We hire out field machines to vegetable growers, who can no longer find enough people to cut broccoli.
We want a driverless diesel tool carrier with a robotic broccoli harvester on its hitch, 50 sets a year, built in our own workshop.

1. It runs in wheel tracks 2.9 m apart, centre to centre, over a crop 500 mm high.
2. With the harvester on, it passes a gate 4.6 m wide and a door 3.2 m high, and turns end for end inside a 7 m circle.
3. Carrier, harvester and empty bin weigh no more than 4.5 t.
4. It travels at 8 km/h on the level and climbs 15% on soft soil with a full bin. All four carrier wheels stay on the ground when one rides 200 mm high.
5. It finds and cuts single heads up to 170 mm across, in bright sun or in the dark. We plan other cutting tools later, so allow 25 kg for the tool and what it holds.
6. It fills the growers' pallet bin (2000 x 1150 x 650 mm, 75 kg empty) with 400 kg of heads, without handwork.
7. With the harvester off, it takes ISO 730 category 2 implements, 650 kg at the lower pins. It drives them through an ISO 500 type 1 shaft at 540 or 1000 rpm with 35 kW, while travelling at 5 km/h.
8. The carrier works 10 hours on one filling. One person does the daily checks without tools.
9. Anyone at either side or at the rear can stop it, and so does a touch at the front.
10. Works cost: aim for EUR 180,000 a set.
11. We weld plate and assemble machines. There is no money for dies or moulds, our press brake can't fold deep arches, and our crane lifts 2 t.

**Design reasoning**

**What the field asks of the machine**

I plan on 3,100 kg dry for the carrier and 900 kg for the harvester with its empty bin. With 400 kg of crop, the set weighs 4,400 kg.

- Climb: 4,400 × 9.81 × 0.148 = 6.4 kN, plus 10% rolling resistance, 4.3 kN. That is 10.7 kN, or 1.10 kNm at each of four wheels of 411 mm radius.
- Side force: carrier and hitch load put about 18 kN on each side. At a grip of 0.5, 9.1 kN acts at the ground, 1.02 m below the beam that joins the sides.
- Power: the shaft needs 35 / 0.75 = 47 kW of engine. Climbing at 5 km/h needs 10.7 × 1.39 / 0.75 = 20 kW.

**Two modules and a beam over the crop**

| Choice | Alternative at the brief's limits | Why it loses |
|---|---|---|
| Two 55 kW diesels, left for travel, steering and lift, right for shaft and implement | One engine of 67 kW or more | Passes the 56 kW emission step, so it needs a urea system; its weight sits on one side |
| Left module pivots about the beam | Rigid frame on four wheels | One wheel 200 mm up lifts another clear |
| Castors under the bin | Bin hung on the hitch | 475 kg at 3.7 m behind the beam puts 17 kNm into one module |
| One bought six-axis arm | Two arms | Doubles arm, controller and cutter against the cost aim |

Each module is a box of 10 mm plate, 640 wide, with its underside at 950. Its wheels hang on one-sided legs outboard of the tyres, so no leg stands in the bed between the tracks.

**Letting one module pitch**

The left module turns ±10° on a 105 mm spigot in two bronze bushes. Over the 1,550 wheelbase that gives 1,550 × sin 10° = 269 mm at one wheel. Tongues on the beam's flange meet spacers at the ends of travel.

Side force gives 9.3 kNm and the module's outboard weight 1.6 kNm. In the spigot, bored 75 for hoses, 10.9 kNm / 84 cm³ = 130 MPa. The beam, 139.7 x 12.5, sees 75 MPa from the same moment. The bushes sit 152 apart and carry 72 kN each, 8.5 MPa. Side force reverses in turns, so fatigue at the spigot's 3 mm root and in the fillet welds round its collar has to be worked out before release.

The right module alone resists the implement's pitching moment. The worst case is a 650 kg implement on extended links, its weight 610 behind the pins: 10.4 kNm. Two 25 mm dowels 200 apart take it at 105 MPa in shear.

**Driving and turning on the spot**

Hub motors of 470 cm³ give 1.5 kNm continuously against the 1.10 needed. At 65 rpm the carrier does 10 km/h. That takes 61 L/min a side, and each pump gives 73.

To turn about the middle of the rear axle, the front wheels need atan(1,550 / 1,450) = 47°, in opposite senses. So each front leg has its own cylinder, without a tie rod, and a range of ±55°. The kingpin stands over the tyre's middle. The left front wheel carries about 11 kN, as the beam sits close to it. Scrubbing at standstill on concrete then needs about 0.7 × 11 kN × 0.113 m = 0.87 kNm. The 40/22 cylinder gives 1.3 kNm at its worst lock. At a grip of 0.5, the side force on that wheel bends the 90 mm kingpin to 74 MPa at its collar.

**A hitch that carries the harvester and other implements**

Two 63 mm cylinders push a welded rocker. At 40 bar and their shortest lever, 416 mm, they give 10.4 kNm. Lifting 650 kg on extended links needs 6.5 kNm. Each lower link sits on two pins. Level, its ball runs from 600 to 1,147 above ground; drawn out and pinned low, from 225 to 882, which suits implements that stand on the ground.

With the harvester, the top link floats, so the castors follow the ground. The pins then carry up to 6 kN, or 4.8 kNm about the beam. On twisted ground one castor can carry everything: 400 + 0.4 × 900 = 760 kg. The cylinders share oil, so the rocker's 80 x 80 x 8 tube alone resists the roll: 9.9 kNm, 122 MPa in shear.

**Cutting and dropping a head**

The headstock has to be there for the hitch, so the arm bolts to its rear face and needs no gantry. A canopy shades three lit cameras.

The cutter is a 250 mm cup, open below, with a 240 mm mouth. Two knives swing fully clear of that mouth. Shut, they overlap by 21 at the stem and hold the head. Each servo's 25 Nm gives 167 N at 150 mm.

Cutter and head weigh about 13 kg, centred 0.3 m below the flange. Tipped 35° over the bin, they load axis 5 with 32 Nm of its 51. On its side the cup would load axis 6 with 38 Nm against 31, so it stays upright about that axis. Stretched to the rear, with its centre 0.2 m past axis 5, 25 kg puts 25 × 9.81 × 1.98 = 486 Nm on axis 2 and the arm's own links about 800, within its 1,600. Stretched sideways, arm and load would pass axis 1's 1,200, so the controller's zones keep the arm inside the canopy.

**Pieces for a plate shop**

| Pieces | Material | Process and what it asks |
|---|---|---|
| Chassis, legs, rocker | S355, 10 to 25 mm | Laser-cut, welded; bearing seats and pin holes finished afterwards |
| Kingpins, spigot, sleeve | S355 | Turned, then welded in |
| Pivot and rocker bushes | Phosphor bronze | Turned, pressed in |
| Hitch pins | 42CrMo4 | Turned from heat-treated bar |
| Hood frames | S235, 6 mm | Bent as two halves and butt-welded on top, as the arch is too deep for the brake |
| Cowls, roofs | DC01, 2 mm | Laser, brake, powder coat |
| Side doors | 5052, 2 mm | Laser; the sheet weighs 6.5 kg, against 19 in steel |
| Tanks | S235, 3 mm | Two bent walls, each with one short leg to clear the ram |
| Harvester base | S355 tube | Sawn, welded |
| Canopy | 6063 profile, coated fabric | Sawn and screwed; cut flat and sewn |
| Cup, knives | 304, hardened 420 | Rolled and welded; laser-cut and ground |

Nothing needs a die or mould. Engines, pumps, hub motors, cylinders, valves, castors, arm, electronics and sensors are bought. So is a 3.5 kW petrol generator, which keeps the arm's supply independent of the carrier.

**Hoses and cables**

Lines from the left module run through the spigot and inside the beam, so they twist by only 10° at the pivot. The shaft drive's two 30 mm pipes are clamped outside the beam. Arm cables pass through its hollow joints. Two plugs connect the harvester, while the two hoses for the conveyor aren't in the model yet; a bridging plug closes the stop circuit when the harvester is off.

**Assembly and service**

Weld and finish the frames, then build each module with legs, engine, tanks and hood. Bolt the beam to the right module, slide in the pivot and bolt on the left module. Rocker, mast, bumper and pipes follow. The harvester is built aside and hitched on, and the bin is strapped to it last. A module weighs about 1.3 t by estimate, within the crane's 2 t.

Doors lift off after two paddles are pulled, and cowls swing on hinges behind a plunger.

**Check against the brief**

1. Tracks: met, 2,900. Crop: met at working height, where the lowest fixed point over the bed is 568. Missed with the hitch right up, as the shaft drive's motor then comes down to 472; over crop the lift must stop at 10°, where the motor is at 563. Besides the cutter at work, only the encoder wheel and its arm reach lower, between rows. Lowering the hitch loses clearance too, so over crop it must not go below level. Both limits leave over 60 mm for tyres that flatten and sink into soft soil. Outboard, the hub motors reach 342 from the track's middle, so the next bed's first row must stand clear of them.
2. Width: met, 4,105 over the bumper edges. Height: met, 2,836, or 3,162 with the hitch right up. Turning: 6.3 m by geometry; scrub on soft soil to be tested.
3. Mass: not shown yet. It is 4,000 kg dry by estimate, about 4,240 with full tanks, before the changes still to be drawn; their mass must be added up first, and the finished set must be weighed.
4. Speed: met, 10 km/h. Climb: the torque is there, 1.10 of 1.5 kNm, or 1.16 with full tanks; grip on soft soil is to be tested. Uneven ground: met, 269 mm.
5. Head size: met, 240 mm mouth. The cutter works only between the harvester's base rails, 1,770 apart, so rows further out are not cut. This stays open: the buyer must say where the outer rows stand, and if they lie beyond the rails, the base must be widened. Finding heads, cutting force and picking rate: to be tested. A 25 kg tool: met only if its centre lies within 0.2 m of axis 5 and 0.12 m of axis 6.
6. Bin: missed. It carries 400 kg, but the tipped cup reaches only the bin's middle, so the last heads must be levelled by hand. A conveyor that spreads the heads over the whole bin must be added, at extra cost, and driven by oil from the implement couplers, as the generator has no power to spare. Whether it fills the corners without bruising heads is to be tested.
7. Lift: met, 10.4 against 6.5 kNm. Shaft power: met, as the motor is rated 40 kW at both speeds; at the 35 kW asked, the right engine keeps 8 kW for its fan. Travel at 5 km/h meanwhile: met, as even the climb takes only 20 of the left engine's 55 kW. Shaft position: missed. The stub ends 990 ahead of the lower balls, or 1,145 with the links drawn out, which is more than ISO 730 allows for category 2. So a longer, guarded drive shaft must be specified for each implement, or the stub moved back.
8. Running time: met at an average of 25 kW an engine, 7 L/h from 100 L, about 14 h. Missed at a steady 35 kW on the shaft, where 47 kW of engine burns 13 L/h, about 7.5 h. So the right fuel tank must hold at least 10 × 13 = 130 L, plus what the fan burns; its place has to be worked out. The generator's small petrol tank will need refilling during the day. Petrol poured beside a hot exhaust can catch fire, so it may be refilled only with all engines stopped and the exhaust cold, and a notice at its cap must say so. Daily checks: met, as the 9 kg doors and the cowls open by hand, on paddles and plungers.
9. Stop buttons: met, eight round the set: two on each module's outer side, one at the hitch, one at the harvester's side door and two on the castor axle. Two safety scanners, which watch the ground behind and beside the bin, trip the stop as well. Front contact: the edges trip the stop, but their 30 mm of depth can't absorb braking from 8 km/h. The mast's scanner must halt travel first; to be tested. It isn't safety-rated, so safety scanners must watch the front, just above the crop, and stop the set from its top speed before it touches anyone. Whether they see someone crouching in the crop is to be tested.
10. Cost: not costed. One arm, plate weldments and bought drives serve the aim.
11. Workshop limits: met, with no die or mould, arches bent in halves, and 1.3 t as the heaviest lift against 2 t.

Two weak spots remain. One castor's 760 kg is close to its rated 800. In reverse its wheel swings 300 mm forward and would carry 760 × 2,915 / 2,615 = 847 kg, so a full bin must not be backed, or turned on the spot, over twisted ground. Castors rated for at least 1,000 kg each must be fitted instead; the conveyor's weight adds to their load. The 3.5 kW generator has 3.35 kW of load, which leaves 4% for the arm's peaks, so a larger one must be fitted.

The changes asked for above aren't drawn yet. All must be made before release, within the 260 kg left under 4.5 t, and the set must then be costed.

design.py (build123d, millimetres) builds the pieces and their assembly, and ends with product, the parts list, where each made piece names the folder of its shop programs. Its other words: bodies: what moves as one, the first standing still; joins: how the copies of a body hold; joints: a tree, each at 0 in the pose drawn; stops: copies that meet at the end of a range; loops: pins that close a linkage; rolls: how it runs on the floor; cables: drawn only; order: each copy with the way it comes from, and how far; show: about six seconds of the product at work; along: threaded on before the wire is fixed; carries: the load of its use; yearly: how many are made in a year; spec: the ratings, loads, sizes and flows of such a product; drives: what moves each axis; tools: tool points with their payload. Part 1 of 7:

FILE: design.py
"""Twin-engine diesel-hydraulic field tool carrier with a six-axis broccoli harvester on its hitch.

It drives toward -y; the front axle is at y = 0 and the left module at +x. Inside a module, u runs along x from its middle.
"""
from collections import defaultdict
from functools import cache
from itertools import groupby
from math import acos, atan2, cos, degrees, hypot, radians, sin, tan

from build123d import *


CLEAR = {3: 3.4, 4: 4.5, 5: 5.5, 6: 6.6, 8: 9, 10: 11, 12: 13.5, 16: 17.5, 20: 22}
PITCH = {3: 0.5, 4: 0.7, 5: 0.8, 6: 1, 8: 1.25, 10: 1.5, 12: 1.75, 16: 2, 18: 1.5, 20: 2.5, 22: 1.5, 30: 2, 32: 1.5, 36: 1.5, 52: 2, 90: 2}
# Screws are zinc-flake 8.8, from M16 up 10.9, with a thread-locking patch where no nylon nut holds them.
GROMMET_T, GROMMET_GRIP = 3, 0.4  # lining, and its oversize across
CABLE_BEND = 3.2  # radius, in diameters
WELD_GAP = 0.3  # across, where a piece is welded through a plate; welds are MAG fillets, TIG on stainless steel and 2 mm sheet


def grid(xs, ys):
    return [(x, y) for x in xs for y in ys]


def pair(half, middle=0):
    return (middle - half, middle + half)


def polar(count, circle, start=0):
    return [(circle / 2 * cos(a), circle / 2 * sin(a)) for a in (radians(start + 360 * k / count) for k in range(count))]


# Wheels and legs; a leg's x points outboard from the middle of its tyre, and its heights count from the axle
TYRE_R, TYRE_W, LUG_H, LUGS = 411, 319, 32, 17
RIM_R, RIM_W, RIM_DISC = 203, 254, (16, 26)
TRACK, WHEELBASE = 2900, 1550
WHEEL_STUDS, WHEEL_PILOT = polar(5, 140, 90), 94
MOTOR_SEAT, MOTOR_SCREWS, MOTOR_FLANGE = 180, polar(6, 222, 30), 20
LEG_X, LEG_OUT, LEG_W, LEG_T, CHEEK_T, TOP_T = 200, 282, 270, 20, 20, 25
CHEEK_X = LEG_X - 5  # 27 from the sidewall of a tyre that has grown to 335
LEG_TOP, LEG_ARM, LEG_IN, LEG_KNEE, LEG_FOOT = 450, 410, -110, 150, -140
LEG_CROWN = LEG_TOP + TOP_T
CHEEK_SLOTS, COVER_SCREWS, COVER_T, COVER_LAP = (110, 185, 260, 335, 410), (222, 372), 3, 18
LEG_HOSES, LEG_COVER_HOLES = (LEG_X + 47, -60), grid([LEG_OUT - COVER_LAP], COVER_SCREWS)
LEG_FIXINGS = grid(pair(105), (-105, 150))  # hold the plate on the mill
RISER_D, RISER_WALL, RISER_SCREWS, RISER_FLANGE = 168, 10, grid(pair(85), pair(85)), 230

# Chassis
MODULE_X, CHASSIS_W, CHASSIS_Y, CHASSIS_Z, CHASSIS_T = 1630, 640, (-390, 1840), (950, 1100), 10
DECK = CHASSIS_Z[1]
WEB_H, WEB_Z = DECK - CHASSIS_Z[0] - 2 * CHASSIS_T, sum(CHASSIS_Z) / 2
WHEEL_U = TRACK / 2 - MODULE_X
RIBS, RIB_WINDOWS = (-150, 130, 370, WHEELBASE - 140, WHEELBASE + 140), ((-285, -120), (-65, 100), (140, 260))
ENGINE_WELL = (410, 160, 1030)  # width, from y, to y
FRONT_PORT, REAR_PORT = (175, 280), (WHEEL_U + LEG_HOSES[0], WHEELBASE + LEG_HOSES[1])  # for the wheels' hoses
LINE_PORT, PORT, ROUND_PORT = 30, (70, 110, 25), 56  # y of the slot through which lines leave for the beam; the slots' size; the round ports'
RINGS = grid([285], (50, 1400))
MANIFOLD_AT, MANIFOLD, MANIFOLD_SCREWS = (100, 560), (200, 90, 100), grid(pair(70), pair(57))

# Steering
KINGPIN_D, KINGPIN_COLLAR, KINGPIN_ROOT, TAPER_D, TAPER_W, SEAL_W, LOCKNUT_H = 90, 110, 2, 140, 32, 12, 16
CONE_GRIP, CUP_GRIP = 0.03, 0.04  # seats m6 and N7; the upper cone slides, so that the locknut sets the preload
HOUSING_D, HOUSING_Z, TAPER_Z, CAP_T = 170, (944, 1106), (962, 1053), 6
CAP_SCREWS, ANGLE_SCREWS, CAP_NIPPLE = polar(4, 155, 45), polar(2, 48), (-62, 0)
STEER_LEVER, STEER_ANCHOR, STEER_RANGE = 150, (130, 520), 55
STUD_D, STUD_SPIGOT, STUD_COLLAR, STEER_EYE = 25, 30, 22, 20
ANCHOR_PAD = (90, 220, 20)  # spreads the cylinder's 26 kN over the floor
STEER_Z = TYRE_R + LEG_CROWN + STUD_COLLAR + STEER_EYE / 2
STEER_VALVE, STEER_VALVE_SCREWS, STEER_VALVE_H, STEER_VALVE_SEAT = (-252, -347), grid(pair(40), pair(19)), 55, 46  # ahead of the leg's sweep, its screw heads sunk
MAGNET, MAGNET_HOLDER = (10, 4), (40, 16)  # diameter, height; the holder keeps the kingpin's steel 12 from the magnet

# Hoods
HOOD_W, HOOD_H, HOOD_Y, HOOD_R, SKIN_T, HOOD_GAP = 680, 810, (-450, 1850), 20, 2, 3
COWL_L, BAND_W, LAP, FRAME_T, FRAME_FOOT = 130, 210, 30, 6, 78
FRAME_Y = (HOOD_Y[0] + COWL_L + BAND_W / 2, HOOD_Y[1] - COWL_L - BAND_W / 2)
DOOR_Y, DOOR_L = sum(FRAME_Y) / 2, FRAME_Y[1] - FRAME_Y[0] - BAND_W - 2 * HOOD_GAP
LAP_SCREW = BAND_W / 2 + 17
ROOF_SCREW_U, FOOT_SCREWS = 220, grid([290], pair(90))
COWL_PLAY, COWL_SWING, HINGES, HINGE_L, HINGE_RISE, HINGE_SCREWS = 1, 100, (110, 320, 530, 720), 56, 7, grid([-20], pair(18))
COWL_X, COWL_TOP = HOOD_W / 2 + COWL_PLAY, HOOD_H + COWL_PLAY
CATCH_Z, CATCH_PIN, CATCH_TRAVEL, CATCH_SCREWS, CLINCH_HOLE = HINGES[2], 8, 9, grid([39], pair(18)), 6.4
ROOF_FLANGE, STOP_HEIGHT, STOP_D, ANTENNA_U, WHIP_AT = 48, 125, 22, 145, (-230, 75)
ANTENNAS = [WHIP_AT, *grid(pair(ANTENNA_U), [0])]
WINDOW, WINDOW_R, MESH_T, MESH_HOLE, MESH_PITCH, MESH_RIM = (440, 560), 55, 1.5, 11.5, 15, 32
MESH_RIVETS = grid(pair(WINDOW[0] / 2 + 16), (-225, -75, 75, 225)) + grid((-125, 0, 125), pair(WINDOW[1] / 2 + 16)) + grid(pair(WINDOW[0] / 2 - 4), pair(WINDOW[1] / 2 - 4))
RIVET_HOLE = 4.3  # 4.1 when coated
LOUVRES, LOUVRE_PITCH, LOUVRE_FROM, LOUVRE = 22, 27, 125, (74, 10)
DOOR_Z = (HOOD_GAP, HOOD_H - ROOF_FLANGE - HOOD_GAP)
LATCH_CUT, LATCH_SCREWS, BOLT, BOLT_IN, BOLT_REACH, BOLT_SWING, BOLT_PIN = 80, polar(2, 98), (20, 6), 14, 120, 32, 8  # the bolt's width and thickness, its depth behind the door
KEEPER_SIZE, KEEPER_Z = (36, 50, 8), (4, HOOD_H - ROOF_FLANGE + 6)  # on the deck and inside the roof's flange
LATCHES = ((-400, BOLT_REACH + 1, 180), (440, KEEPER_Z[1] + 3 - BOLT_REACH, 0))  # along the door, height, turn
DOOR_PIN, DOOR_PIN_L, DOOR_PIN_Z, DOOR_DROP = 10, 14, (160, 670), 12  # the pins lie at the foot of slots in the frames
DOOR_RAIL, DOOR_RAILS, DOOR_RAIL_L = (40, 15, 1.5), (210, 560), DOOR_L - 2 * LAP - 10
DISPLAY_AT, DISPLAY_CUT, DISPLAY_SCREWS = 440, (180, 170), grid(pair(100), pair(90))
INTAKE, EXHAUST, INTAKE_D, EXHAUST_D, EXHAUST_WALL, STACK_OVER = (-220, 100), (-220, 600), 76, 50.8, 2, 45
INTAKE_HOLE, EXHAUST_HOLE, EXHAUST_LEAN = 130, 120, 14  # room for the engine to move on its mounts

# Engine bay
ENGINE_FEET, MOUNT_H, CRANK_Z, BELL_Y = grid(pair(258), (190, 590)), 45, 200, 690
PUMP_SCREWS, PUMP_PILOT = grid(pair(57.25), pair(57.25)), 127  # SAE C four-bolt flange
FILTER_Z, FILTER_SCREWS, EXHAUST_Z = 550, pair(175, INTAKE[1]), 680
DRUM_D, DRUM_L, DRUM_Z, JACKET_T = 200, 580, 580, 12  # the particulate filter
COOLER_Y, COOLER, COOLER_SCREWS, BAFFLE_SCREWS = -265, (600, 110, 750), grid(pair(200), pair(85)), grid(pair(287), (100, 680))
FAN_Z, SHROUD_R, SHROUD_END, FAN_MOTOR_D, FAN_GUARD_WIRE, FAN_GUARD_GAP = 420, 235, 125, 130, 2, 6  # the guard's slots are those of ISO 13857 for fingers
VALVE_AT, VALVE_SCREWS = (262, 900), grid(pair(28), pair(105))
TANK_Y, TANK_L, TANK_H, TANK_T, TANK_R, TANK_LIP, TANK_SEAM = 1270, 380, 750, 3, 6, 5, 145
TANK_U, TANK_W = {"Fuel": 100, "Oil": -205}, {"Fuel": 390, "Oil": 180}  # 100 litres under 7 of air, and 40 under 9; they stand 20 apart
TANK_SCREWS = {kind: [*grid(pair(w / 2 - 35), [-TANK_L / 2 - 22]), (0, TANK_L / 2 + 22)] for kind, w in TANK_W.items()}
SPOUTS = {"Fuel": (12, 10, 18, 11), "Suction": (42, 36, 52, 16), "Return": (22, 19, 30, 14), "Drain": (15, 12, 22, 12)}  # ISO 8434-1 cones, light series: tube, bore, thread, its length
SPOUT_L, SPOUT_RELIEF, SPOUT_COLLAR = 28, 4, 5
HOSE_ENDS = {"Fuel": (18, 22, 46, 26), "Suction": (50, 60, 70, 42), "Return": (28, 36, 22, 34), "Drain": (20, 27, 22, 28)}  # the hose's outside, the nut's flats, from the cone to the hose, the ferrule's grip
TANK_PORTS = {"Fuel": [("Fuel", 0, 45)], "Oil": [("Suction", 0, CRANK_Z - TANK_T), ("Return", 0, 500), ("Drain", -45, 380), ("Drain", 45, 380)]}  # in the front wall: across, height
FILLER_Z, FILLER_D, NECK_D, NECK_T, FILLER_T, FILLER_SCREWS, FILLER_RISE, FILLER_L = 670, 60, 100, 12, 8, polar(3, 80, 60), 15, 205
DRAIN_AT, DRAIN_D = (40, -35), 22
OIL_FILTER_AT, OIL_FILTER_Z, OIL_FILTER_SCREWS, BRACKET_T = (225, 1010), 533, grid(pair(30), [0]), 6
BATTERY_AT, BATTERY, STRAP_T, STRAP_SCREW = (160, 1661), (175, 278, 190), 3, 163
STRAP_SCREWS, BATTERY_PAD, FUSE_BLOCK = grid([0], pair(STRAP_SCREW)), (3, 2.5), (28, 34)  # the pad free and squeezed; half width, height
CABINET_AT, CABINET, CABINET_FEET, ISOLATOR_H, CABINET_WALL = (-95, 1680), (310, 290, 170), grid(pair(135), pair(125)), 25, 2
CABINET_LID_SCREWS, CABINET_BOSS, CABINET_PORT, CABINET_ENTRY = grid(pair(144), [0]), 12, (0, 113), 125
ENTRY_SLOT, LOOM_PORT, LOOM_LANES, LOOM_SIZES = (200, 30, 10), 50, polar(5, 29, 180), (14, 10, 10, 10, 10)
DISPLAY_LANE, NETWORK_LANE, SHUT_OFF_LANE, SUPPLY_LANES, STOP_LANE, ANTENNA_LANES = -150, -125, -105, (-85, -72), -58, (-40, -24, -8)  # u of the cables in the entry slot
CONTROLLER_AT, CONTROLLER_SCREWS = (-70, -15), grid(pair(40), pair(88))
COMPUTER_AT, COMPUTER_SCREWS = (65, -62), grid(pair(40), pair(45))
BOARD_AT, BOARD, BOARD_SCREWS = (65, 42), (120, 90, 1.6), grid(pair(55), pair(40))
CONTACTOR_AT, CONTACTOR_H, CONTACTOR_SCREWS = (74, 115), 70, grid(pair(38), [0])

# Beam and module pivot; plates on the beam are drawn about its axis
BEAM_Y, BEAM_Z, BEAM_D, BEAM_WALL = 250, 1020, 139.7, 12.5
PAD, PAD_T, PAD_SCREWS, BEAM_BORE = (290, 160), 25, grid(pair(105), pair(55)), 80
PAD_DOWEL, PAD_DOWELS = 25, grid(pair(100), [0])  # take the implement's torque in shear
PAD_X = MODULE_X - CHASSIS_W / 2 - PAD_T
PIPE_D, PIPE_WALL, PIPE_L, PIPE_PITCH, PIPE_X, PIPE_STAGGER = 30, 4, 250, 76, -1100, 90  # a spanner passes round each nut, 58 over its corners
CLAMP_X, CLAMP, CLAMP_PAD_T, CLAMP_SCREWS = -930, (30, 70, 48, 8), 20, grid([0], pair(22.5))  # width, length, height, cover plate
PIPE_Y = BEAM_Y - BEAM_D / 2 - CLAMP_PAD_T - CLAMP[2] / 2
PIPES = [(PIPE_X + PIPE_STAGGER * k, BEAM_Z + PIPE_PITCH * (0.5 - k), lean) for k, lean in enumerate((15, 20))]  # outer end, height, forward lean of the inner elbow
ELBOW_REACH, ELBOW_HOSE, ELBOW_GRIP = 104, 52, 45  # from the pipe's end to the hose's axis, and along that to the hose and the ferrule's end
SPIGOT_D, SPIGOT_BORE, SPIGOT_L, SPIGOT_ROOT, SPIGOT_STUB, COLLAR_D, COLLAR_T = 105, 75, 240, 3, 15, 140, 15
BUSH_D, BUSH_L, SLEEVE_L, SLEEVE_BEVEL, THRUST_T = 115, 80, 250, 10, 5  # the bevel lets the butt weld to the beam go right through
SWIVEL_D, SWIVEL_T, SPACER_D, KEEPER_T, PIVOT_RANGE, END_PLAY = 190, 15, 34, 15, 10, 1
SLEEVE_X, SLEEVE_FLOOR = PAD_X - PAD_T - COLLAR_T - THRUST_T, SPIGOT_L - 8
SPACER_L = COLLAR_T + THRUST_T + SWIVEL_T + END_PLAY
TONGUE = hypot(*PAD_SCREWS[-1]) * sin(atan2(PAD_SCREWS[-1][1], PAD_SCREWS[-1][0]) - radians(PIVOT_RANGE)) - SPACER_D / 2
BEAM_X = (-PAD_X + PAD_T, SLEEVE_X - SLEEVE_L)

# Hitch: ISO 730 category 2, ball centres 870 apart, mast height 610, lower pins 28, top pin 25.4, balls 45 and 51 wide
LINK_X, MAST_HEIGHT, LOWER_PIN, TOP_PIN = 435, 610, 28, 25.4
BALL_W, BALL_BORE, BALL_GAP, TOP_BALL_W, TOP_FLOAT = 45, 28.7, 52, 51, (-65, 220)
ROCKER_Z, LINK_L, LIFT_RANGE, PIN_D, PIN_PLAY = 860, 800, (-19, 21), 25, 0.06
TOWER_T, TOWER_GAP, EAR_X, TOWER_PIN, LUG_GAP = 15, 95, 590, (-155, 480), 54
LEVER_PIN, LEVER_END, LINK_T, LINK_GAP = (-515, 85), -575, 12, 26.5
# Each lower link lies on two pins between the rocker's plates. Level, as drawn, its ball runs from 600 to 1147 above the ground. For an implement
# that stands on the ground it is drawn out by one pitch and pinned in the low hole: 225 to 882, for the standard's 230 and 650 of travel
LINK_BAR, LINK_PITCH, LINK_DROOP, BALL_TAIL = (90, 25), 240, 28, (100, 60)
LINK_HOLES = [70 + LINK_PITCH * k for k in range(3)]
LOW_HOLE = (LINK_HOLES[1] + LINK_PITCH * cos(radians(LINK_DROOP)), -LINK_PITCH * sin(radians(LINK_DROOP)))
BOSS_D, ROCKER_BUSH, ROCKER_BUSH_L = 60, 32, 35
TORQUE_TUBE, TORQUE_WALL, TORQUE_AT = 80, 8, (-300, 0)  # the lift cylinders share their oil, so the tube alone holds the implement against roll
FRONT_BAR, PTO_DROP, PTO_PILOT, PTO_SCREWS, GUARD_SCREWS = (1120, 90), 150, 100, grid(pair(52), pair(52)), grid(pair(115), [-20])
GUARD, GUARD_T = (285, 105, 185), 3  # ISO 500 master shield: clear width, height over the shaft, depth
WASHER_T, PIN_HEAD, PIN_END = 4, 8, 0.6  # a pin is PIN_END longer than its fork is wide
SHELF_Y, SHELF_Z, SHELF_T, SHELF_SCREWS = 180, (1115, 1290), 6, grid(pair(70), pair(50))
OUTLETS, OUTLET_THREADS, OUTLET_FACE, PLUG_CABLE = grid((-65, 0, 65), [0]), (32, 36), 34, 45  # power and stop circuit, data, parking
SHELF_X = (LUG_GAP / 2 + TOWER_T, LINK_X - TOWER_GAP / 2 - TOWER_T)
HITCH_Y, BOX_X, BEAM_PORT = BEAM_Y + LINK_L, sum(SHELF_X) / 2, 40
LIFT_FEEDS = pair(-35, -BOX_X)  # x of the beam's ports for the two lift hoses
BEAM_PORTS = (BOX_X, *LIFT_FEEDS)
LUG_PORTS = ((-130, 155), (-195, 68))  # for the mast's cables and the lift hoses

# Mast
MAST_T, MAST_Y, MAST_Z, MAST_CAP = 8, -110, (1120, 1835), 1912
MAST_SHIM = 2  # the mast's play on each lug, filled from shims of 1 to 3 before its screws are tightened
MAST_W = LUG_GAP + 2 * (TOWER_T + MAST_SHIM + MAST_T)
MAST_SCREWS, MAST_FRONT_T = grid((-55, 55), (1150, 1260)), 6
COMPASS_Y, COMPASS_SCREWS = -60, grid(pair(110), pair(45))
CROSS_Y, LAMP_X, LAMP_Y, LAMP_BAR, LAMP_Z = -56, 420, (-160, 200), 50, 1765
SENSOR_T, SENSOR_OUT, SENSOR_SCREWS, SCANNER_Z, CAMERA_Z, VISOR_RISE = 4, 85, grid(pair(34), [-36]), 1240, 1470, 100
BEACON_AT, LAMP_TURNS = (155, 134), (15, 150)

# Bumper
BUMPER_Z, BUMPER_Y, BUMPER_X, BUMPER_END, BUMPER_SPLIT, BUMPER_R = 1008, -560, 2035, 1800, 1290, 100
EDGE_D, EDGE_BACK, EDGE_CAP, CARRIER, CARRIER_WALL = 35, 12, 25, 25, 3
CARRIER_X, CARRIER_Y = BUMPER_X - EDGE_BACK - CARRIER / 2, BUMPER_Y + EDGE_BACK + CARRIER / 2
SIDE_FEET, FRONT_FEET, FOOT_T, FOOT_HOLES = (-200, 700, 1600), pair(200), 6, grid([0], pair(38))
STAY_T, STAY_SCREWS = 8, grid((-165, -110), [BUMPER_Z - BEAM_Z])

# Harvester base and headstock
CANOPY_X, CANOPY_Y, CANOPY_TOP = 945, (555, 3355), 2835
BASE_Z, RAIL, RAIL_Y, HEAD_TUBE, TIE = 860, (60, 120, 4), (460, 4450), (100, 120, 5), 60
CRUSH_D, CRUSH_WALL, CRUSH_HOLE = 15.9, 3.2, 16  # sleeves welded through the tubes, under each screw
RAIL_X, SPAN = CANOPY_X - RAIL[0] / 2, 2 * (CANOPY_X - RAIL[0])
HEAD_Y, ARM_Z, POST_X, BRACE, BRACE_RUN = HITCH_Y + 110, 1600, 130, 50, 460
TIE_Y = (1620, CANOPY_Y[1] - TIE / 2)
PLINTH, PLINTH_T, ARM_SCREWS = 400, 25, grid(pair(140), pair(140))
ARM_Y = HEAD_Y + HEAD_TUBE[0] / 2 + PLINTH_T
TRAY_AT, TRAY, TRAY_T, TRAY_SCREWS = (612, 1400), (535, 500), 5, grid(pair(170), (-130, 140))
EARTH_STUD, TRAY_LEG, TRAY_LEGS = (-252, 0), 50, grid(pair(120), pair(220))
TRAY_RISE = {1: 270, -1: 0}  # the controller stands high, so that its door opens over the camera rails
STAND_Y, STAND, STAND_Z, SOCKET, SOCKET_Z, STAND_PIN, STAND_FOOT = 490, 50, (645, 1515), 60, (720, 940), 900, (200, 150, 8)
STAND_X, STAND_HOLE, STAND_HEAD, STAND_PLAY = CANOPY_X - RAIL[0] - SOCKET / 2, 12.5, 18.5, 4
STAND_SLEEVE, STAND_SLEEVE_HOLE, STAND_STEPS = 19.05, 19.25, [STAND_PIN + 280 * k for k in range(3)]
TRAIL_AT, TRAIL_RUN, TRAIL_RANGE, TRAIL_T = (HEAD_Y, 680), 330, (-10, 35), 10
GAUGE_X, GAUGE_R, GAUGE_W = -215, 200, 80  # the wheel runs between two rows
BIN, BIN_Y = (2000, 1150, 650), 3965
EXHAUST_AT, TAIL_D, TAIL_WALL, TAIL_CLAMP_H, TAIL_X, TAIL_RUN, TAIL_R = (-480, 1210), 30, 1.5, 45, -1080, 350, 75  # the generator's exhaust: x and height of its elbow

# Castors under the bin, in the carrier's wheel tracks
AXLE, CASTOR_R, CASTOR_W, CASTOR_TRAIL, CASTOR_PLATE_T = (100, 100, 5), 235, 215, 150, 15
AXLE_Y, AXLE_Z, AXLE_L = BIN_Y - CASTOR_TRAIL, BASE_Z - RAIL[1] - AXLE[1] / 2, TRACK + 80
CASTOR_H, CASTOR_TOP, CASTOR_SCREWS = AXLE_Z - AXLE[1] / 2 - CASTOR_PLATE_T, (200, 12), grid(pair(75), pair(75))
WATCH_AT, WATCH_SCREWS, AXLE_STOP_X = (150, 125), polar(4, 70), TRACK / 2 - 20  # the safety scanner on the castor plate

# Canopy frame and canopy
PROFILE, SLOT, SLOT_DEPTH, CORE = 45, 10, 12.5, 6.8
UPRIGHT_X, UPRIGHT_Y = CANOPY_X - PROFILE / 2, (CANOPY_Y[0] + PROFILE / 2, 1700, CANOPY_Y[1] - PROFILE / 2)
EAVES_Z, CROSS_L = CANOPY_TOP - PROFILE / 2, 2 * (CANOPY_X - PROFILE)
MONITOR_Z, MONITOR_X, MONITOR_SCREWS = 2340, 640, pair(100)
SIDE_RAIL_Z, LINTEL_Z, CAMERA_RAILS, BOWS = 1750, 2745, (920, 1120), (660, 1500, 2400, 3250)
MULLION_X, DOOR_POST_X, STUB_X, STUB_TOP, STUB_SCREWS = 183, 655, 512, 2262, (1900, 2180)
BUTTONS, SIDE_BUTTONS = (980, 1220, 1450, 1680, 1920, 2160, 2400, 2630), (1100, 1340, 1570, 1800, 2040, 2280, 2520)
CAMERA_X, CAMERA_SCREWS, TAIL_Y = (-430, 0, 430), pair(28), UPRIGHT_Y[1] - PROFILE / 2 - TAIL_CLAMP_H
CLOTH_T, HEM_Z, HEM_W, VALANCE, PANE_X, PANE_Z, PANE_LAP = 1, 800, 80, 60, 800, (1810, 2675), 25
SILL_Z, TOP_LINK_SLOT, LOWER_LINK_SLOT = PANE_Z[0] - PROFILE / 2, (1060, 1770), 1200  # the sill and the front curtain clear the links with the hitch right down
HATCH, JACK, JACK_HOLE = (1160, 1500, 960, 1400), 200, 140  # the generator's air and fuel opening, and the way out for its exhaust
SIDE_DOOR, REAR_DOOR = (700, 1660, 1775, 2615), (690, 2560)
ROLL_D, ROLL_RISE, ROLL_TAIL, ROLL_FLAT, BATTEN_D, BATTEN_OVER, BATTEN_WALL = 125, 70, 70, 1.2, 110, 35, 3

# Arm, in its own frame: z along axis 1, x toward the ground, y along axis 2
SHOULDER, UPPER_ARM, ELBOW_OFFSET, FOREARM, WRIST = (75, 650), 905, 120, 865, 100
ARM_BASE_H, ARM_SIDE, ROLL_AT, ARM_GAP = 230, 105, 260, 2
UPPER_RISE, FOREARM_FALL = 55, 65  # from the horizontal
(FLANGE_DOWEL, *FLANGE_SCREWS), TOOL_PIN, FLANGE_PILOT, PILOT_DEPTH = polar(8, 50), 6, 31.5, 6  # ISO 9409-1-50-7-M6

# Cutter, about the arm's flange
HANGER_W, HANGER_T, CUP_DROP, CUP_D, CUP_H, CUP_T, CUP_TURN, LID_T = 150, 12, 200, 250, 280, 2, 359.8, 5
HANGER_SCREWS, KNIFE_X, KNIFE_L, KNIFE_T, KNIFE_SWING = grid((-60, -20, 20, 60), [0]), 150, 200, 3, 79
KNIFE_PAST, KNIFE_PLAY = 4, 1  # shut, each knife is 4 degrees past the cup's middle: they overlap by 21 at the stem, one passing 1 under the other
SPINDLE_D, SPINDLE_BUSH, SPINDLE_HEAD, SPINDLE_PIN, SPINDLE_IN, CROSS_PIN, HUB_D = 16, 20, 8, 12, 22, 5, 26
SERVO_W, SERVO_SCREWS, KNIFE_BEVEL, KNIFE_DOWEL = 54, grid([0], pair(37)), 20, 4
KNIFE_SCREWS, KNIFE_DOWELS = ((-19, -9), (19, 9)), ((-19, 9), (19, -9))

S355, S235, DC01, SS304, BRONZE = "structural steel S355", "mild steel S235", "steel DC01", "stainless steel 304", "phosphor bronze"
CRMO, AL5052, AL6061, AL6063 = "alloy steel 42CrMo4", "aluminium 5052-H32", "aluminium 6061-T6", "aluminium 6063-T6"
DARK, WHITE, BLACK, YELLOW, CREAM = "#2c3036 paint", "#e4e6e2 paint", "black plastic", "#e8c515 paint", "#e3dfbf plastic"
ZINC, RUBBER, ORANGE = "zinc steel", "black rubber", "#e8985a plastic"


# ---------------------------------------------------------------- Features

PIECES = {}
CUT = Mode.SUBTRACT


def made(name, material, finish, **more):
    """Enters a piece that the shop makes in the parts list."""
    PIECES[name] = {"folder": name.lower().replace(" ", "_"), "material": material, "finish": finish, **more}
    return cache


def bought(name, what, finish, grams, material="steel", **more):
    """Enters a unit that is sold as such in the parts list."""
    PIECES[name] = {"bought": what, "finish": finish, "grams": grams, "material": material, **more}
    return cache


def thread(d, start, end, male=False):
    return {"male": male, "d": d, "pitch": PITCH[d], "from": list(start), "to": list(end)}


def tapped(d, points, z0, z1, male=False):
    """Threads along z at these points."""
    return [thread(d, (x, y, z0), (x, y, z1), male) for x, y in points]


def moved(points, x, y):
    return [(x + a, y + b) for a, b in points]


def outline(*corners):
    """A face through corners (x, y) or (x, y, radius)."""
    spots, runs = [Vector(c[0], c[1]) for c in corners], []
    for k, corner in enumerate(corners):
        spot, r = spots[k], corner[2] if len(corner) > 2 else 0
        back, on = (spots[k - 1] - spot).normalized(), (spots[(k + 1) % len(spots)] - spot).normalized()
        half = radians(back.get_angle(on)) / 2
        reach = r / tan(half)
        runs.append((spot + back * reach, spot + (back + on).normalized() * (r / sin(half) - r), spot + on * reach) if r else (spot,))
    edges = []
    for run, following in zip(runs, runs[1:] + runs[:1]):
        if len(run) == 3:
            edges.append(Edge.make_three_point_arc(*run))
        if (run[-1] - following[0]).length > 1e-6:
            edges.append(Edge.make_line(run[-1], following[0]))
    face = Face(Wire(edges))
    return face if face.normal_at().Z > 0 else -face


def strip(t, r, *points):
    """The section of sheet t thick, bent at the inside radius r; it lies to the left of the line through points."""
    spots = [Vector(*p) for p in points]
    lefts = [Vector(a.Y - b.Y, b.X - a.X).normalized() for a, b in zip(spots, spots[1:])]
    near, far = [], []
    for spot, a, b in zip(spots, lefts[:1] + lefts, lefts + lefts[-1:]):
        turn, other = a.cross(b).Z, spot + (a + b) * (t / (1 + a.dot(b)))
        radii = (0, 0) if abs(turn) < 1e-9 else (r + t, r) if turn > 0 else (r, r + t)
        near.append((spot.X, spot.Y, radii[0]))
        far.append((other.X, other.Y, radii[1]))
    return outline(*near, *far[::-1])


def holes(d, points):
    """Round holes in the open sketch."""
    with Locations(*points):
        Circle(d / 2, mode=CUT)


def windows(w, h, r, points):
    """Round-cornered openings in the open sketch."""
    with Locations(*points):
        RectangleRounded(w, h, r, mode=CUT)


def panel(xs, ys, r=0, mode=Mode.ADD):
    """A rectangle between these limits in the open sketch."""
    add(outline((xs[0], ys[0], r), (xs[1], ys[0], r), (xs[1], ys[1], r), (xs[0], ys[1], r)), mode=mode)


def rods(d, plane, points, start, end, mode=Mode.ADD):
    """Cylinders square to a plane, from start to end along its normal, in the open part."""
    add([Solid.make_cylinder(d / 2, abs(end - start), Plane(plane.from_local_coords((x, y, min(start, end))), plane.x_dir, plane.z_dir)) for x, y in points], mode=mode)


def bores(d, plane, points, start, end):
    rods(d, plane, points, start, end, CUT)


def blind(d, plane, points, mouth, end):
    """Holes to be tapped, from mouth to end along the plane's normal: the thread, the tap drill's run-out and its point."""
    way, core = (1 if end > mouth else -1), (d - PITCH[d]) / 2
    floor = end + way * 3 * PITCH[d]
    tool = Solid.revolve(Plane.XZ * outline((0, mouth), (d / 2, mouth), (d / 2, end), (core, end), (core, floor), (0, floor + way * 0.6 * core)), 360, Axis.Z)
    add([plane * Pos(x, y) * tool for x, y in points], mode=CUT)


def block(xs, ys, zs, r=0, along=Axis.Z, mode=Mode.ADD):
    """A box between these limits in the open part, its edges along one axis rounded."""
    box = Solid.make_box(xs[1] - xs[0], ys[1] - ys[0], zs[1] - zs[0], Plane((xs[0], ys[0], zs[0])))
    add(box.fillet(r, box.edges().filter_by(along)) if r else box, mode=mode)


def spin(*corners, at=Plane.XY, mode=Mode.ADD):
    """Revolves corners (radius, height) about the plane's normal, in the open part."""
    add(at * Solid.revolve(Plane.XZ * outline(*corners), 360, Axis.Z), mode=mode)


def flow(plane, *rows, mode=Mode.ADD):
    """Lofts round-cornered sections (along the normal, x0, x1, y0, y1, radius) in the open part."""
    wires = [(plane.offset(z) * outline((x0, y0, r), (x1, y0, r), (x1, y1, r), (x0, y1, r))).outer_wire() for z, x0, x1, y0, y1, r in rows]
    add(Solid.make_loft(wires), mode=mode)


XY, YZ, XZ, ZX, ORIGIN = Plane.XY, Plane.YZ, Plane.XZ, Plane.ZX, [(0, 0)]  # XZ faces forward, ZX to the rear


def box_tube(w, h, wall, length, *drilled):
    """Hollow section along z from 0; drilled: (diameter, plane, points, from, to)."""
    with BuildPart() as part:
        with BuildSketch():
            RectangleRounded(w, h, 2 * wall)
            RectangleRounded(w - 2 * wall, h - 2 * wall, wall, mode=CUT)
        extrude(amount=length)
        for hole in drilled:
            bores(*hole)
    return part.part


def ring(outer, inner, length, edge=0.0):
    """A tube or bush along z from 0, with lead-in chamfers."""
    with BuildPart() as part:
        with BuildSketch():
            Circle(outer / 2)
            Circle(inner / 2, mode=CUT)
        extrude(amount=length)
        if edge:
            chamfer(part.edges().filter_by(GeomType.CIRCLE), edge)
    return part.part


def grommet(w, h, r, wall, cables=()):
    """Rubber for an opening w x h in a wall below z = 0: a lining, or a plug with a hole (diameter, spot) for each cable. The far lip is left out"""
    def shape(grow, mode=Mode.ADD):
        return Circle(r + grow, mode=mode) if w == h else RectangleRounded(w + 2 * grow, h + 2 * grow, r + grow, mode=mode)

    with BuildPart() as part:
        for grow, amount in ((GROMMET_GRIP / 2, -wall), (4, GROMMET_T)):
            with BuildSketch():
                shape(grow)
                if not cables:
                    shape(-GROMMET_T, CUT)
                for d, spot in cables:
                    holes(d, [spot])
            extrude(amount=amount)
    return part.part


# ---------------------------------------------------------------- Standard parts

HEX = {8: (13, 5.3, 6.8), 10: (16, 6.4, 8.4), 12: (18, 7.5, 10.8), 16: (24, 10, 14.8), 20: (30, 12.5, 18)}  # flats, head, nut
SOCKET_HEAD = {3: (5.5, 2.5), 5: (8.5, 4), 6: (10, 5), 8: (13, 6), 12: (18, 10), 16: (24, 14)}  # head, key
BUTTON_HEAD = {5: (9.5, 2.75, 3), 6: (10.5, 3.3, 4)}  # head, height, key
STANDARDS = {"Bolt": "ISO4017", "Cap screw": "ISO4762", "Button screw": "ISO7380", "Nut": "ISO4032", "Nylon nut": "ISO7040", "Rivet": "RIVET", "Dowel": "ISO2338", "Magnet": "MAGNET",
             "Clinch nut": "CLINCH"}


@cache
def make_bolt(d, length):
    with BuildPart() as part:
        with BuildSketch():
            RegularPolygon(HEX[d][0] / 2, 6, major_radius=False)
        extrude(amount=HEX[d][1])
        rods(d, XY, ORIGIN, -length, 0)
    return part.part


@cache
def make_cap_screw(d, length):
    with BuildPart() as part:
        rods(SOCKET_HEAD[d][0], XY, ORIGIN, 0, d)
        rods(d, XY, ORIGIN, -length, 0)
        with BuildSketch(XY.offset(d)):
            RegularPolygon(SOCKET_HEAD[d][1] / 2, 6, major_radius=False)
        extrude(amount=-d / 2, mode=CUT)
    return part.part


@cache
def make_button_screw(d, length):
    head, height, key = BUTTON_HEAD[d]
    with BuildPart() as part:
        spin((0, -length), (d / 2, -length), (d / 2, 0), (head / 2, 0), (head / 2, height / 3), (key * 0.65, height), (0, height))
        with BuildSketch(XY.offset(height)):
            RegularPolygon(key / 2, 6, major_radius=False)
        extrude(amount=-height * 0.6, mode=CUT)
    return part.part


@cache
def make_nut(d):
    with BuildPart() as part:
        with BuildSketch():
            RegularPolygon(HEX[d][0] / 2, 6, major_radius=False)
            holes(d, ORIGIN)
        extrude(amount=HEX[d][2])
    return part.part


@cache
def make_nylon_nut(d):
    flats, _, height = HEX[d]
    with BuildPart() as part:
        add(make_nut(d))
        spin((d / 2, height), (0.47 * flats, height), (0.4 * flats, height + 0.3 * d), (d / 2, height + 0.3 * d))
    return part.part


@cache
def make_rivet(d, grip):
    head, height = 0.875 * d, 0.6 * d
    with BuildPart() as part:
        spin((0, height), (head / 2, 0.85 * height), (head, 0), (d / 2, 0), (d / 2, -grip), (head, -grip), (head / 2, -grip - 0.85 * height), (0, -grip - height))
    return part.part


@cache
def make_dowel(d, length):
    with BuildPart() as part:
        rods(d, XY, ORIGIN, 0, length)
    return part.part


make_magnet = make_dowel


@cache
def make_clinch_nut(d):
    with BuildPart() as part:
        spin((d / 2, -0.9), (CLINCH_HOLE / 2, -0.9), (CLINCH_HOLE / 2, 0), (4.35, 0), (4.35, 2), (d / 2, 2))
    return part.part


@bought("Grease nipple", "grease nipple DIN 71412 A, M6", ZINC, 3, threads=tapped(6, ORIGIN, 0, -5.5, male=True))
def make_grease_nipple():
    with BuildPart() as part:
        with BuildSketch():
            RegularPolygon(3.5, 6, major_radius=False)
        extrude(amount=3)
        spin((0, -5.5), (3, -5.5), (3, 3), (2.4, 5.5), (3.25, 8), (2, 10.5), (0, 10.5))
    return part.part


# ---------------------------------------------------------------- Wheels and legs

WHEEL = "steel wheel W10 x 16, five studs on 140, with agricultural radial tyre 320/65 R16"


@bought("Tyre", WHEEL, "#2b2a28 rubber", 34000, "rubber NR")
def make_tyre():
    side, crown, bead = TYRE_W / 2, TYRE_R - LUG_H, RIM_W / 2
    rows = ((-14, 0, 1, 17), (30, 5, 0, 17), (80, 11.5, 3, 18), (125, 15.5, 9, 19), (side - 6, 17, 17, 21))  # across, angle, drop, half width
    with BuildPart() as part:
        spin((RIM_R, -bead), (RIM_R + 24, -bead), (290, -side - 3, 90), (crown - 8, -side + 8, 42), (crown + 4, 0, 700), (crown - 8, side - 8, 42), (290, side + 3, 90), (RIM_R + 24, bead), (RIM_R, bead))
        spin((RIM_R, -bead + 18), (290, -side + 14, 60), (crown - 22, -side + 24, 30), (crown - 22, side - 24, 30), (290, side - 14, 60), (RIM_R, bead - 18), mode=CUT)
        lugs = []
        for hand in (1, -1):
            sections = []
            for across, angle, drop, half in rows:
                root = crown - 10 - (35 if across > 140 else drop * 0.6)
                sections.append(Pos(0, 0, hand * across) * Rot(0, 0, -angle) * outline((root, -half - 7), (TYRE_R - drop - 0.4, -half), (TYRE_R - drop - 0.4, half), (root, half + 7)).outer_wire())
            lug = Solid.make_loft(sections, ruled=True)
            lugs += [Rot(0, 0, -85 + 360 / LUGS * (k + (hand < 0) / 2)) * lug for k in range(LUGS)]
        add(lugs)
    return part.part


@bought("Rim", WHEEL, "#a9adb0 paint", 17000)
def make_rim():
    bead, (inner, outer) = RIM_W / 2, RIM_DISC
    with BuildPart() as part:
        spin((WHEEL_PILOT / 2, inner), (RIM_R - 24, inner), (RIM_R - 24, -50), (RIM_R - 5, -70), (RIM_R - 5, -bead - 5), (RIM_R + 22, -bead - 5), (RIM_R + 22, -bead), (RIM_R, -bead), (RIM_R, -68),
             (RIM_R - 19, -48), (RIM_R - 19, 48), (RIM_R, 68), (RIM_R, bead), (RIM_R + 22, bead), (RIM_R + 22, bead + 5), (RIM_R - 5, bead + 5), (RIM_R - 5, 70), (RIM_R - 24, 50), (RIM_R - 24, outer), (WHEEL_PILOT / 2, outer))
        bores(CLEAR[16], XY, WHEEL_STUDS, inner, outer)
        rods(9, YZ, [(0, -20)], RIM_R - 62, RIM_R - 22)  # the valve, and its guard
        block((RIM_R - 68, RIM_R - 22), pair(18), (-40, -35), 6)
    return part.part


HUB_MOTOR = "radial piston hub motor 470 cm3, 350 bar, with taper roller bearings, spring brake and speed sensor"
MOTOR_BLOCK = (LEG_X + 35, LEG_X + 95)  # the cylinder block inside


@bought("Hub motor case", HUB_MOTOR, DARK, 36000, "cast iron")
def make_hub_motor_case():
    seat, face, back = MOTOR_SEAT / 2 - 0.03, LEG_X - MOTOR_FLANGE, LEG_X + 115
    with BuildPart() as part:
        spin((40.05, 48), (72, 48), (80, face), (128, face), (128, LEG_X), (seat, LEG_X), (seat, LEG_X + LEG_T), (seat - 2, LEG_X + LEG_T + 2), (seat - 2, back, 10), (62, back), (58, back + 27, 8),
             (0, back + 27), (0, MOTOR_BLOCK[1] + 0.1), (66, MOTOR_BLOCK[1] + 0.1), (66, MOTOR_BLOCK[0] - 0.1), (40.05, MOTOR_BLOCK[0] - 0.1))
        bores(CLEAR[16], XY, MOTOR_SCREWS, face, LEG_X)
        rods(14, XY, polar(8, 146, 22.5), back - 5, back + 7)
    return part.part


@bought("Hub motor shaft", HUB_MOTOR, "blackened steel", 16000, threads=tapped(16, WHEEL_STUDS, RIM_DISC[0] - 22, RIM_DISC[0] + 4, male=True))
def make_hub_motor_shaft():
    face, pilot = RIM_DISC[1], WHEEL_PILOT / 2 - 0.05
    with BuildPart() as part:
        spin((0, 10), (pilot - 1, 10), (pilot, 11), (pilot, face), (88, face), (88, 46), (40, 46), (40, MOTOR_BLOCK[0]), (65, MOTOR_BLOCK[0]), (65, MOTOR_BLOCK[1]), (0, MOTOR_BLOCK[1]))
        rods(16, XY, WHEEL_STUDS, RIM_DISC[0] - 22, face)
    return part.part


@made("Leg plate", S355, DARK)
def make_leg_plate():
    with BuildPart() as part:
        with BuildSketch():
            add(outline((-LEG_W / 2, LEG_FOOT, 55), (LEG_W / 2, LEG_FOOT, 55), (LEG_W / 2, LEG_TOP), (-LEG_W / 2, LEG_TOP)))
            holes(MOTOR_SEAT, ORIGIN)
            holes(16, MOTOR_SCREWS)
            holes(CLEAR[6], LEG_FIXINGS)
        extrude(amount=LEG_T / 2, both=True)
    return part.part


@made("Leg cheek", S355, DARK)
def make_leg_cheek():
    with BuildPart() as part:
        with BuildSketch():
            add(outline((LEG_IN, LEG_TOP), (LEG_IN, LEG_ARM + 12, 15), (CHEEK_X, LEG_ARM, 45), (CHEEK_X, -85, 8), (LEG_X + 42, -85, 15), (LEG_OUT, LEG_KNEE - 60, 60), (LEG_OUT, LEG_TOP)))
            windows(30, 44, 10, grid([LEG_HOSES[0]], CHEEK_SLOTS))
            holes(8, LEG_COVER_HOLES)
        extrude(amount=CHEEK_T / 2, both=True)
    return part.part


@made("Leg top", S355, DARK)
def make_leg_top():
    with BuildPart() as part:
        with BuildSketch():
            panel((LEG_IN - 10, LEG_OUT + 2 * COVER_T), pair(LEG_W / 2 + CHEEK_T + 6), 12)
            holes(KINGPIN_D + WELD_GAP, ORIGIN)
            holes(STUD_SPIGOT + WELD_GAP, [(STEER_LEVER, 0)])
            windows(44, 80, 15, grid([LEG_HOSES[0]], pair(LEG_HOSES[1])))
        extrude(amount=TOP_T / 2, both=True)
    return part.part


@made("Leg cover", S235, DARK)
def make_leg_cover():
    side, lip, low, high = LEG_W / 2 + CHEEK_T, LEG_OUT - COVER_LAP, LEG_KNEE - 30, LEG_TOP - 3
    with BuildPart() as part:  # springs over both cheeks; its ears lie between their slots
        with BuildSketch(XY.offset(low)):
            add(strip(COVER_T, COVER_T, (lip, side), (LEG_OUT + COVER_T, side), (LEG_OUT + COVER_T, -side), (lip, -side)))
        extrude(amount=high - low)
        with BuildSketch(XZ.offset(side), XZ.offset(-side - COVER_T)):
            with Locations(*LEG_COVER_HOLES):
                Circle(12)
        extrude(amount=COVER_T)
        bores(CLEAR[8], XZ, LEG_COVER_HOLES, -LEG_W, LEG_W)
    return part.part


RISER_H = CHASSIS_Z[0] - TYRE_R - LEG_CROWN - LEG_T


@made("Riser tube", S355, DARK)
def make_riser_tube():
    return ring(RISER_D, RISER_D - 2 * RISER_WALL, RISER_H)


@made("Riser flange", S355, DARK)
def make_riser_flange():
    with BuildPart() as part:
        with BuildSketch():
            RectangleRounded(RISER_FLANGE, RISER_FLANGE, 30)
            holes(RISER_D - 40, ORIGIN)
            holes(20, RISER_SCREWS)
        extrude(amount=LEG_T / 2, both=True)
    return part.part


# ---------------------------------------------------------------- Steering

KINGPIN_FOOT = TYRE_R + LEG_CROWN
LOCKNUT_Z = TAPER_Z[1] + TAPER_W
KINGPIN_SEATS = tuple(z - KINGPIN_FOOT for z in (TAPER_Z[0], LOCKNUT_Z, HOUSING_Z[1] - 3))  # collar, locknut, end


@made("Kingpin", S355, "steel")
def make_kingpin():
    r, seat, (collar, nut, end) = KINGPIN_D / 2, (KINGPIN_D + CONE_GRIP) / 2, KINGPIN_SEATS
    pocket, floor = MAGNET_HOLDER[0] / 2, end - MAGNET_HOLDER[1]
    with BuildPart() as part:
        spin((0, -TOP_T), (r - 3, -TOP_T), (r, 3 - TOP_T), (r, 0), (KINGPIN_COLLAR / 2, 0), (KINGPIN_COLLAR / 2, collar - 1), (KINGPIN_COLLAR / 2 - 1, collar), (seat, collar, KINGPIN_ROOT),
             (seat, collar + TAPER_W), (r, collar + TAPER_W + 1), (r, nut - 7), (r - 1.5, nut - 7), (r - 1.5, nut - 2), (r, nut - 2), (r, end - 1.5), (r - 1.5, end),
             (pocket + 1, end), (pocket, end - 1), (pocket, floor), (0, floor))
    return part.part


@made("Magnet holder", AL6061, "aluminium")
def make_magnet_holder():
    r, height, pocket = MAGNET_HOLDER[0] / 2 + 0.03, MAGNET_HOLDER[1], MAGNET[0] / 2 + 0.05
    with BuildPart() as part:
        spin((0, -height), (r - 1, -height), (r, 1 - height), (r, 0), (pocket, 0), (pocket, -MAGNET[1]), (0, -MAGNET[1]))
    return part.part


@made("Kingpin housing", S355, DARK)
def make_kingpin_housing():
    length, seat = HOUSING_Z[1] - HOUSING_Z[0], (TAPER_D - CUP_GRIP) / 2
    low, high = TAPER_Z[0] + TAPER_W - HOUSING_Z[0], TAPER_Z[1] - HOUSING_Z[0]
    with BuildPart() as part:
        spin((seat + 1, 0), (HOUSING_D / 2, 0), (HOUSING_D / 2, length), (seat + 1, length), (seat, length - 1), (seat, high), (seat - 5, high), (seat - 5, low), (seat, low), (seat, 1))
        blind(6, XY, CAP_SCREWS, length, length - 14)
    return part.part


TAPER_BEARING = "taper roller bearing 32018, 90 x 140 x 32"


@bought("Bearing cone", TAPER_BEARING, "steel", 1130)
def make_bearing_cone():
    with BuildPart() as part:
        spin((KINGPIN_D / 2, 0, KINGPIN_ROOT + 0.5), (65.95, 0), (58.95, TAPER_W), (KINGPIN_D / 2, TAPER_W))
    return part.part


@bought("Bearing cup", TAPER_BEARING, "steel", 570)
def make_bearing_cup():
    with BuildPart() as part:
        spin((66, 0), (TAPER_D / 2, 0), (TAPER_D / 2, TAPER_W), (59, TAPER_W))
    return part.part


@bought("Kingpin seal", "rotary shaft seal 110 x 140 x 12, NBR", RUBBER, 110, "rubber NBR")
def make_kingpin_seal():
    return ring(TAPER_D, KINGPIN_COLLAR, SEAL_W)


@bought("Locknut", "self-locking bearing nut KM18, M90 x 2", "steel", 560, threads=tapped(KINGPIN_D, ORIGIN, 0, LOCKNUT_H))
def make_locknut():
    with BuildPart() as part:
        with BuildSketch():
            Circle(60)
            holes(KINGPIN_D, ORIGIN)
            with PolarLocations(60, 4):
                Rectangle(8, 10, mode=CUT)
        extrude(amount=LOCKNUT_H)
    return part.part


@made("Kingpin cap", AL6061, "aluminium")
def make_kingpin_cap():
    with BuildPart() as part:
        with BuildSketch():
            Circle(HOUSING_D / 2 + 2)
            holes(22, ORIGIN)
            holes(CLEAR[6], CAP_SCREWS)
            holes(5, ANGLE_SCREWS)
            holes(6, [CAP_NIPPLE])
        extrude(amount=CAP_T / 2, both=True)
    return part.part

@bought("Angle sensor", "contactless absolute angle sensor, CAN, 12 V, IP69K", BLACK, 60, "PBT")
def make_angle_sensor():
    with BuildPart() as part:
        with BuildSketch():
            SlotOverall(62, 30)
            holes(CLEAR[5], ANGLE_SCREWS)
        extrude(amount=6)
        rods(34, XY, ORIGIN, 0, 20)
        rods(21.8, XY, ORIGIN, -CAP_T, 0)
    return part.part


@made("Steering stud", S355, "steel")
def make_steering_stud():
    r, end = (STUD_D - PIN_PLAY) / 2, STUD_COLLAR + STEER_EYE + 0.2
    with BuildPart() as part:
        spin((0, -LEG_T), (STUD_SPIGOT / 2, -LEG_T), (STUD_SPIGOT / 2, 0), (22, 0), (22, STUD_COLLAR - 4), (18, STUD_COLLAR), (r, STUD_COLLAR), (r, end - 1), (r - 1, end), (0, end))
        blind(10, XY, ORIGIN, end, end - 19)
    return part.part


@made("Anchor pad", S355, DARK)
def make_anchor_pad():
    with BuildPart() as part:
        with BuildSketch():
            RectangleRounded(*ANCHOR_PAD[:2], 20)
            holes(STUD_SPIGOT + WELD_GAP, ORIGIN)
        extrude(amount=ANCHOR_PAD[2] / 2, both=True)
    return part.part


@made("Pin washer", S355, ZINC)
def make_pin_washer():
    return ring(40, CLEAR[10], WASHER_T)


def spread(anchor, lever, angles):
    """The lengths of a cylinder between its anchor and a lever's pin, with the lever turned by these angles."""
    return [(Vector(*lever).rotate(Axis.Z, a) - Vector(*anchor)).length for a in angles]


STEER_SHUT, STEER_OPEN = spread(STEER_ANCHOR, (STEER_LEVER, 0), (STEER_RANGE, -STEER_RANGE))
TOWER_ANCHOR = (TOWER_PIN[0], TOWER_PIN[1] + BEAM_Z - ROCKER_Z)
LIFT_SHUT, LIFT_OPEN = spread(TOWER_ANCHOR, LEVER_PIN, LIFT_RANGE)
PISTON, CYLINDER_BASE = 28, 32


def barrel(bore, outer, rod, eye, stroke):
    """A hydraulic cylinder's barrel along x from its eye."""
    gland = CYLINDER_BASE + PISTON + stroke
    with BuildPart() as part:
        rods(46, XY, ORIGIN, -eye / 2, eye / 2)
        block((0, 28), pair(17), pair(min(eye, 44) / 2))
        spin((0, 25), (outer / 2 - 3, 25), (outer / 2, 28), (outer / 2, gland + 16), (rod / 2 + 0.05, gland + 16), (rod / 2 + 0.05, gland), (bore / 2, gland), (bore / 2, CYLINDER_BASE), (0, CYLINDER_BASE), at=YZ)
        bores(PIN_D, XY, ORIGIN, -eye, eye)
    return part.part


def piston_rod(bore, rod, eye, shut, neck):
    """Rod and piston along -x from the rod's eye; shut is the cylinder's least length."""
    end = CYLINDER_BASE - shut
    with BuildPart() as part:
        rods(48, XY, ORIGIN, -eye / 2, eye / 2)
        block((-neck - 2, 0), pair(rod / 2 - 2), pair(min(eye, rod - 8) / 2))
        spin((0, -neck), (rod / 2, -neck), (rod / 2, end + PISTON), (bore / 2 - 0.05, end + PISTON), (bore / 2 - 0.05, end), (0, end), at=YZ)
        bores(PIN_D, XY, ORIGIN, -eye, eye)
    return part.part


STEERING_CYLINDER = "hydraulic cylinder 40/22, stroke 245, 210 bar, with spherical eyes"


@bought("Steering barrel", STEERING_CYLINDER, DARK, 2050)
def make_steering_barrel():
    return barrel(40, 50, 22, STEER_EYE, STEER_OPEN - STEER_SHUT)


@bought("Steering rod", STEERING_CYLINDER, "chrome", 1400)
def make_steering_rod():
    return piston_rod(40, 22, STEER_EYE, STEER_SHUT, 45)


@bought("Steering valve", "hydraulic load-holding and cross-relief valve block, 210 bar", "aluminium", 1500, "aluminium")
def make_steering_valve():
    with BuildPart() as part:
        block(pair(68), pair(30), (0, STEER_VALVE_H), 3)
        rods(26, YZ, [(0, 28)], -95, 78)
        bores(CLEAR[8], XY, STEER_VALVE_SCREWS, 0, STEER_VALVE_H)
        bores(15, XY, STEER_VALVE_SCREWS, STEER_VALVE_SEAT, STEER_VALVE_H)
    return part.part


@bought("Manifold", "flow divider and brake valve block 350 bar, 12 V, with CAN input module", ZINC, 13500, threads=tapped(10, MANIFOLD_SCREWS, 0, 18))
def make_manifold():
    w, l, h = MANIFOLD
    with BuildPart() as part:
        block(pair(w / 2), pair(l / 2), (0, h), 4)
        block(pair(w / 2 - 15), pair(l / 2 + 24), (0, 18), 8)
        rods(34, XY, grid((-60, 0, 60), [0]), h, h + 25)
        bores(10, XY, MANIFOLD_SCREWS, 0, 18)
    return part.part


# ---------------------------------------------------------------- Chassis

STEER_VALVE_HOLES = moved(STEER_VALVE_SCREWS, *STEER_VALVE)
RISER_HOLES = moved(RISER_SCREWS, WHEEL_U, WHEELBASE)


@made("Chassis floor", S355, DARK)
def make_chassis_floor():
    with BuildPart() as part:
        with BuildSketch():
            panel(pair(CHASSIS_W / 2), CHASSIS_Y)
            holes(HOUSING_D + WELD_GAP, [(WHEEL_U, 0)])
            holes(50, [(WHEEL_U + STEER_LEVER, 0)])
            holes(STUD_SPIGOT + WELD_GAP, moved([STEER_ANCHOR], WHEEL_U, 0))
            windows(*PORT, [FRONT_PORT, REAR_PORT])
            holes(44, [STEER_VALVE])
            windows(ENGINE_WELL[0], 640, 60, [(0, 980)])
            holes(CLEAR[20], RISER_HOLES)
            holes(8, STEER_VALVE_HOLES)
            holes(CLEAR[10], moved(MANIFOLD_SCREWS, *MANIFOLD_AT))
        extrude(amount=CHASSIS_T / 2, both=True)
    return part.part


@made("Chassis deck", S355, DARK)
def make_chassis_deck():
    with BuildPart() as part:
        with BuildSketch():
            panel(pair(CHASSIS_W / 2), CHASSIS_Y)
            holes(HOUSING_D + WELD_GAP, [(WHEEL_U, 0)])
            panel(pair(ENGINE_WELL[0] / 2), ENGINE_WELL[1:], 50, CUT)
            panel((-60, 200), pair(105), 30, CUT)
            panel(pair(230), pair(130, TANK_Y - 10), 40, CUT)
            holes(50, RISER_HOLES)
            holes(ROUND_PORT, moved([CABINET_PORT], *CABINET_AT))
            holes(10, ENGINE_FEET + [spot for kind, u in TANK_U.items() for spot in moved(TANK_SCREWS[kind], u, TANK_Y)])
            holes(8, [(side * u, y + band) for side in (1, -1) for band in FRAME_Y for u, y in FOOT_SCREWS])
            holes(8, moved(COOLER_SCREWS, 0, COOLER_Y) + moved(VALVE_SCREWS, *VALVE_AT) + moved(STRAP_SCREWS, *BATTERY_AT) + moved(CABINET_FEET, *CABINET_AT))
        extrude(amount=CHASSIS_T / 2, both=True)
    return part.part


@made("Outer side", S355, DARK)
def make_outer_side():
    with BuildPart() as part:
        with BuildSketch():
            panel(CHASSIS_Y, pair(WEB_H / 2))
            holes(8, [spot for y in SIDE_FEET for spot in moved(FOOT_HOLES, y, BUMPER_Z - WEB_Z)])
        extrude(amount=CHASSIS_T / 2, both=True)
    return part.part


@made("Inner side", S355, DARK)
def make_inner_side():
    with BuildPart() as part:
        with BuildSketch():
            panel(CHASSIS_Y, pair(WEB_H / 2))
            holes(BEAM_BORE, [(BEAM_Y, BEAM_Z - WEB_Z)])
            holes(PAD_DOWEL + 1, moved(PAD_DOWELS, BEAM_Y, BEAM_Z - WEB_Z))  # for the reamer to run out
            windows(PORT[1], PORT[0], PORT[2], [(LINE_PORT, 0)])
        extrude(amount=CHASSIS_T / 2, both=True)
    return part.part


@made("Chassis end", S355, DARK)
def make_chassis_end():
    with BuildPart() as part:
        with BuildSketch():
            Rectangle(CHASSIS_W - 2 * CHASSIS_T, WEB_H)
            holes(8, [spot for u in FRONT_FEET for spot in moved(FOOT_HOLES, u, BUMPER_Z - WEB_Z)])
        extrude(amount=CHASSIS_T / 2, both=True)
    return part.part


@made("Chassis rib", S355, DARK)
def make_chassis_rib():
    with BuildPart() as part:
        with BuildSketch():
            Rectangle(CHASSIS_W - 2 * CHASSIS_T, WEB_H)
            for window in RIB_WINDOWS:
                panel(window, pair(35), 25, CUT)
        extrude(amount=CHASSIS_T / 2, both=True)
    return part.part


@made("Beam pad", S355, DARK)
def make_beam_pad():
    with BuildPart() as part:
        with BuildSketch():
            RectangleRounded(*PAD, 15)
            holes(BEAM_BORE, ORIGIN)
            holes(20, PAD_SCREWS)
            holes(PAD_DOWEL, PAD_DOWELS)
        extrude(amount=PAD_T / 2, both=True)
    return part.part


@bought("Lashing ring", "forged weld-on lashing ring, 2500 daN", DARK, 350)
def make_lashing_ring():
    with BuildPart() as part:
        block(pair(18), pair(14), (0, 26), 5)
        with Locations(Pos(0, 0, 46) * Rot(90, 0, 0)):
            Torus(30, 6)
    return part.part


@bought("Port grommet", "oval edge grommet 70 x 110", RUBBER, 25, "rubber EPDM")
def make_port_grommet():
    return grommet(*PORT, CHASSIS_T)


@bought("Round grommet", "edge grommet 56", RUBBER, 12, "rubber EPDM")
def make_round_grommet():
    return grommet(ROUND_PORT, ROUND_PORT, ROUND_PORT / 2, TOWER_T)


# ---------------------------------------------------------------- Hoods

HOOD_TOP = HOOD_H - SKIN_T  # the frames' top, above the deck
FRAME_X = HOOD_W / 2 - SKIN_T
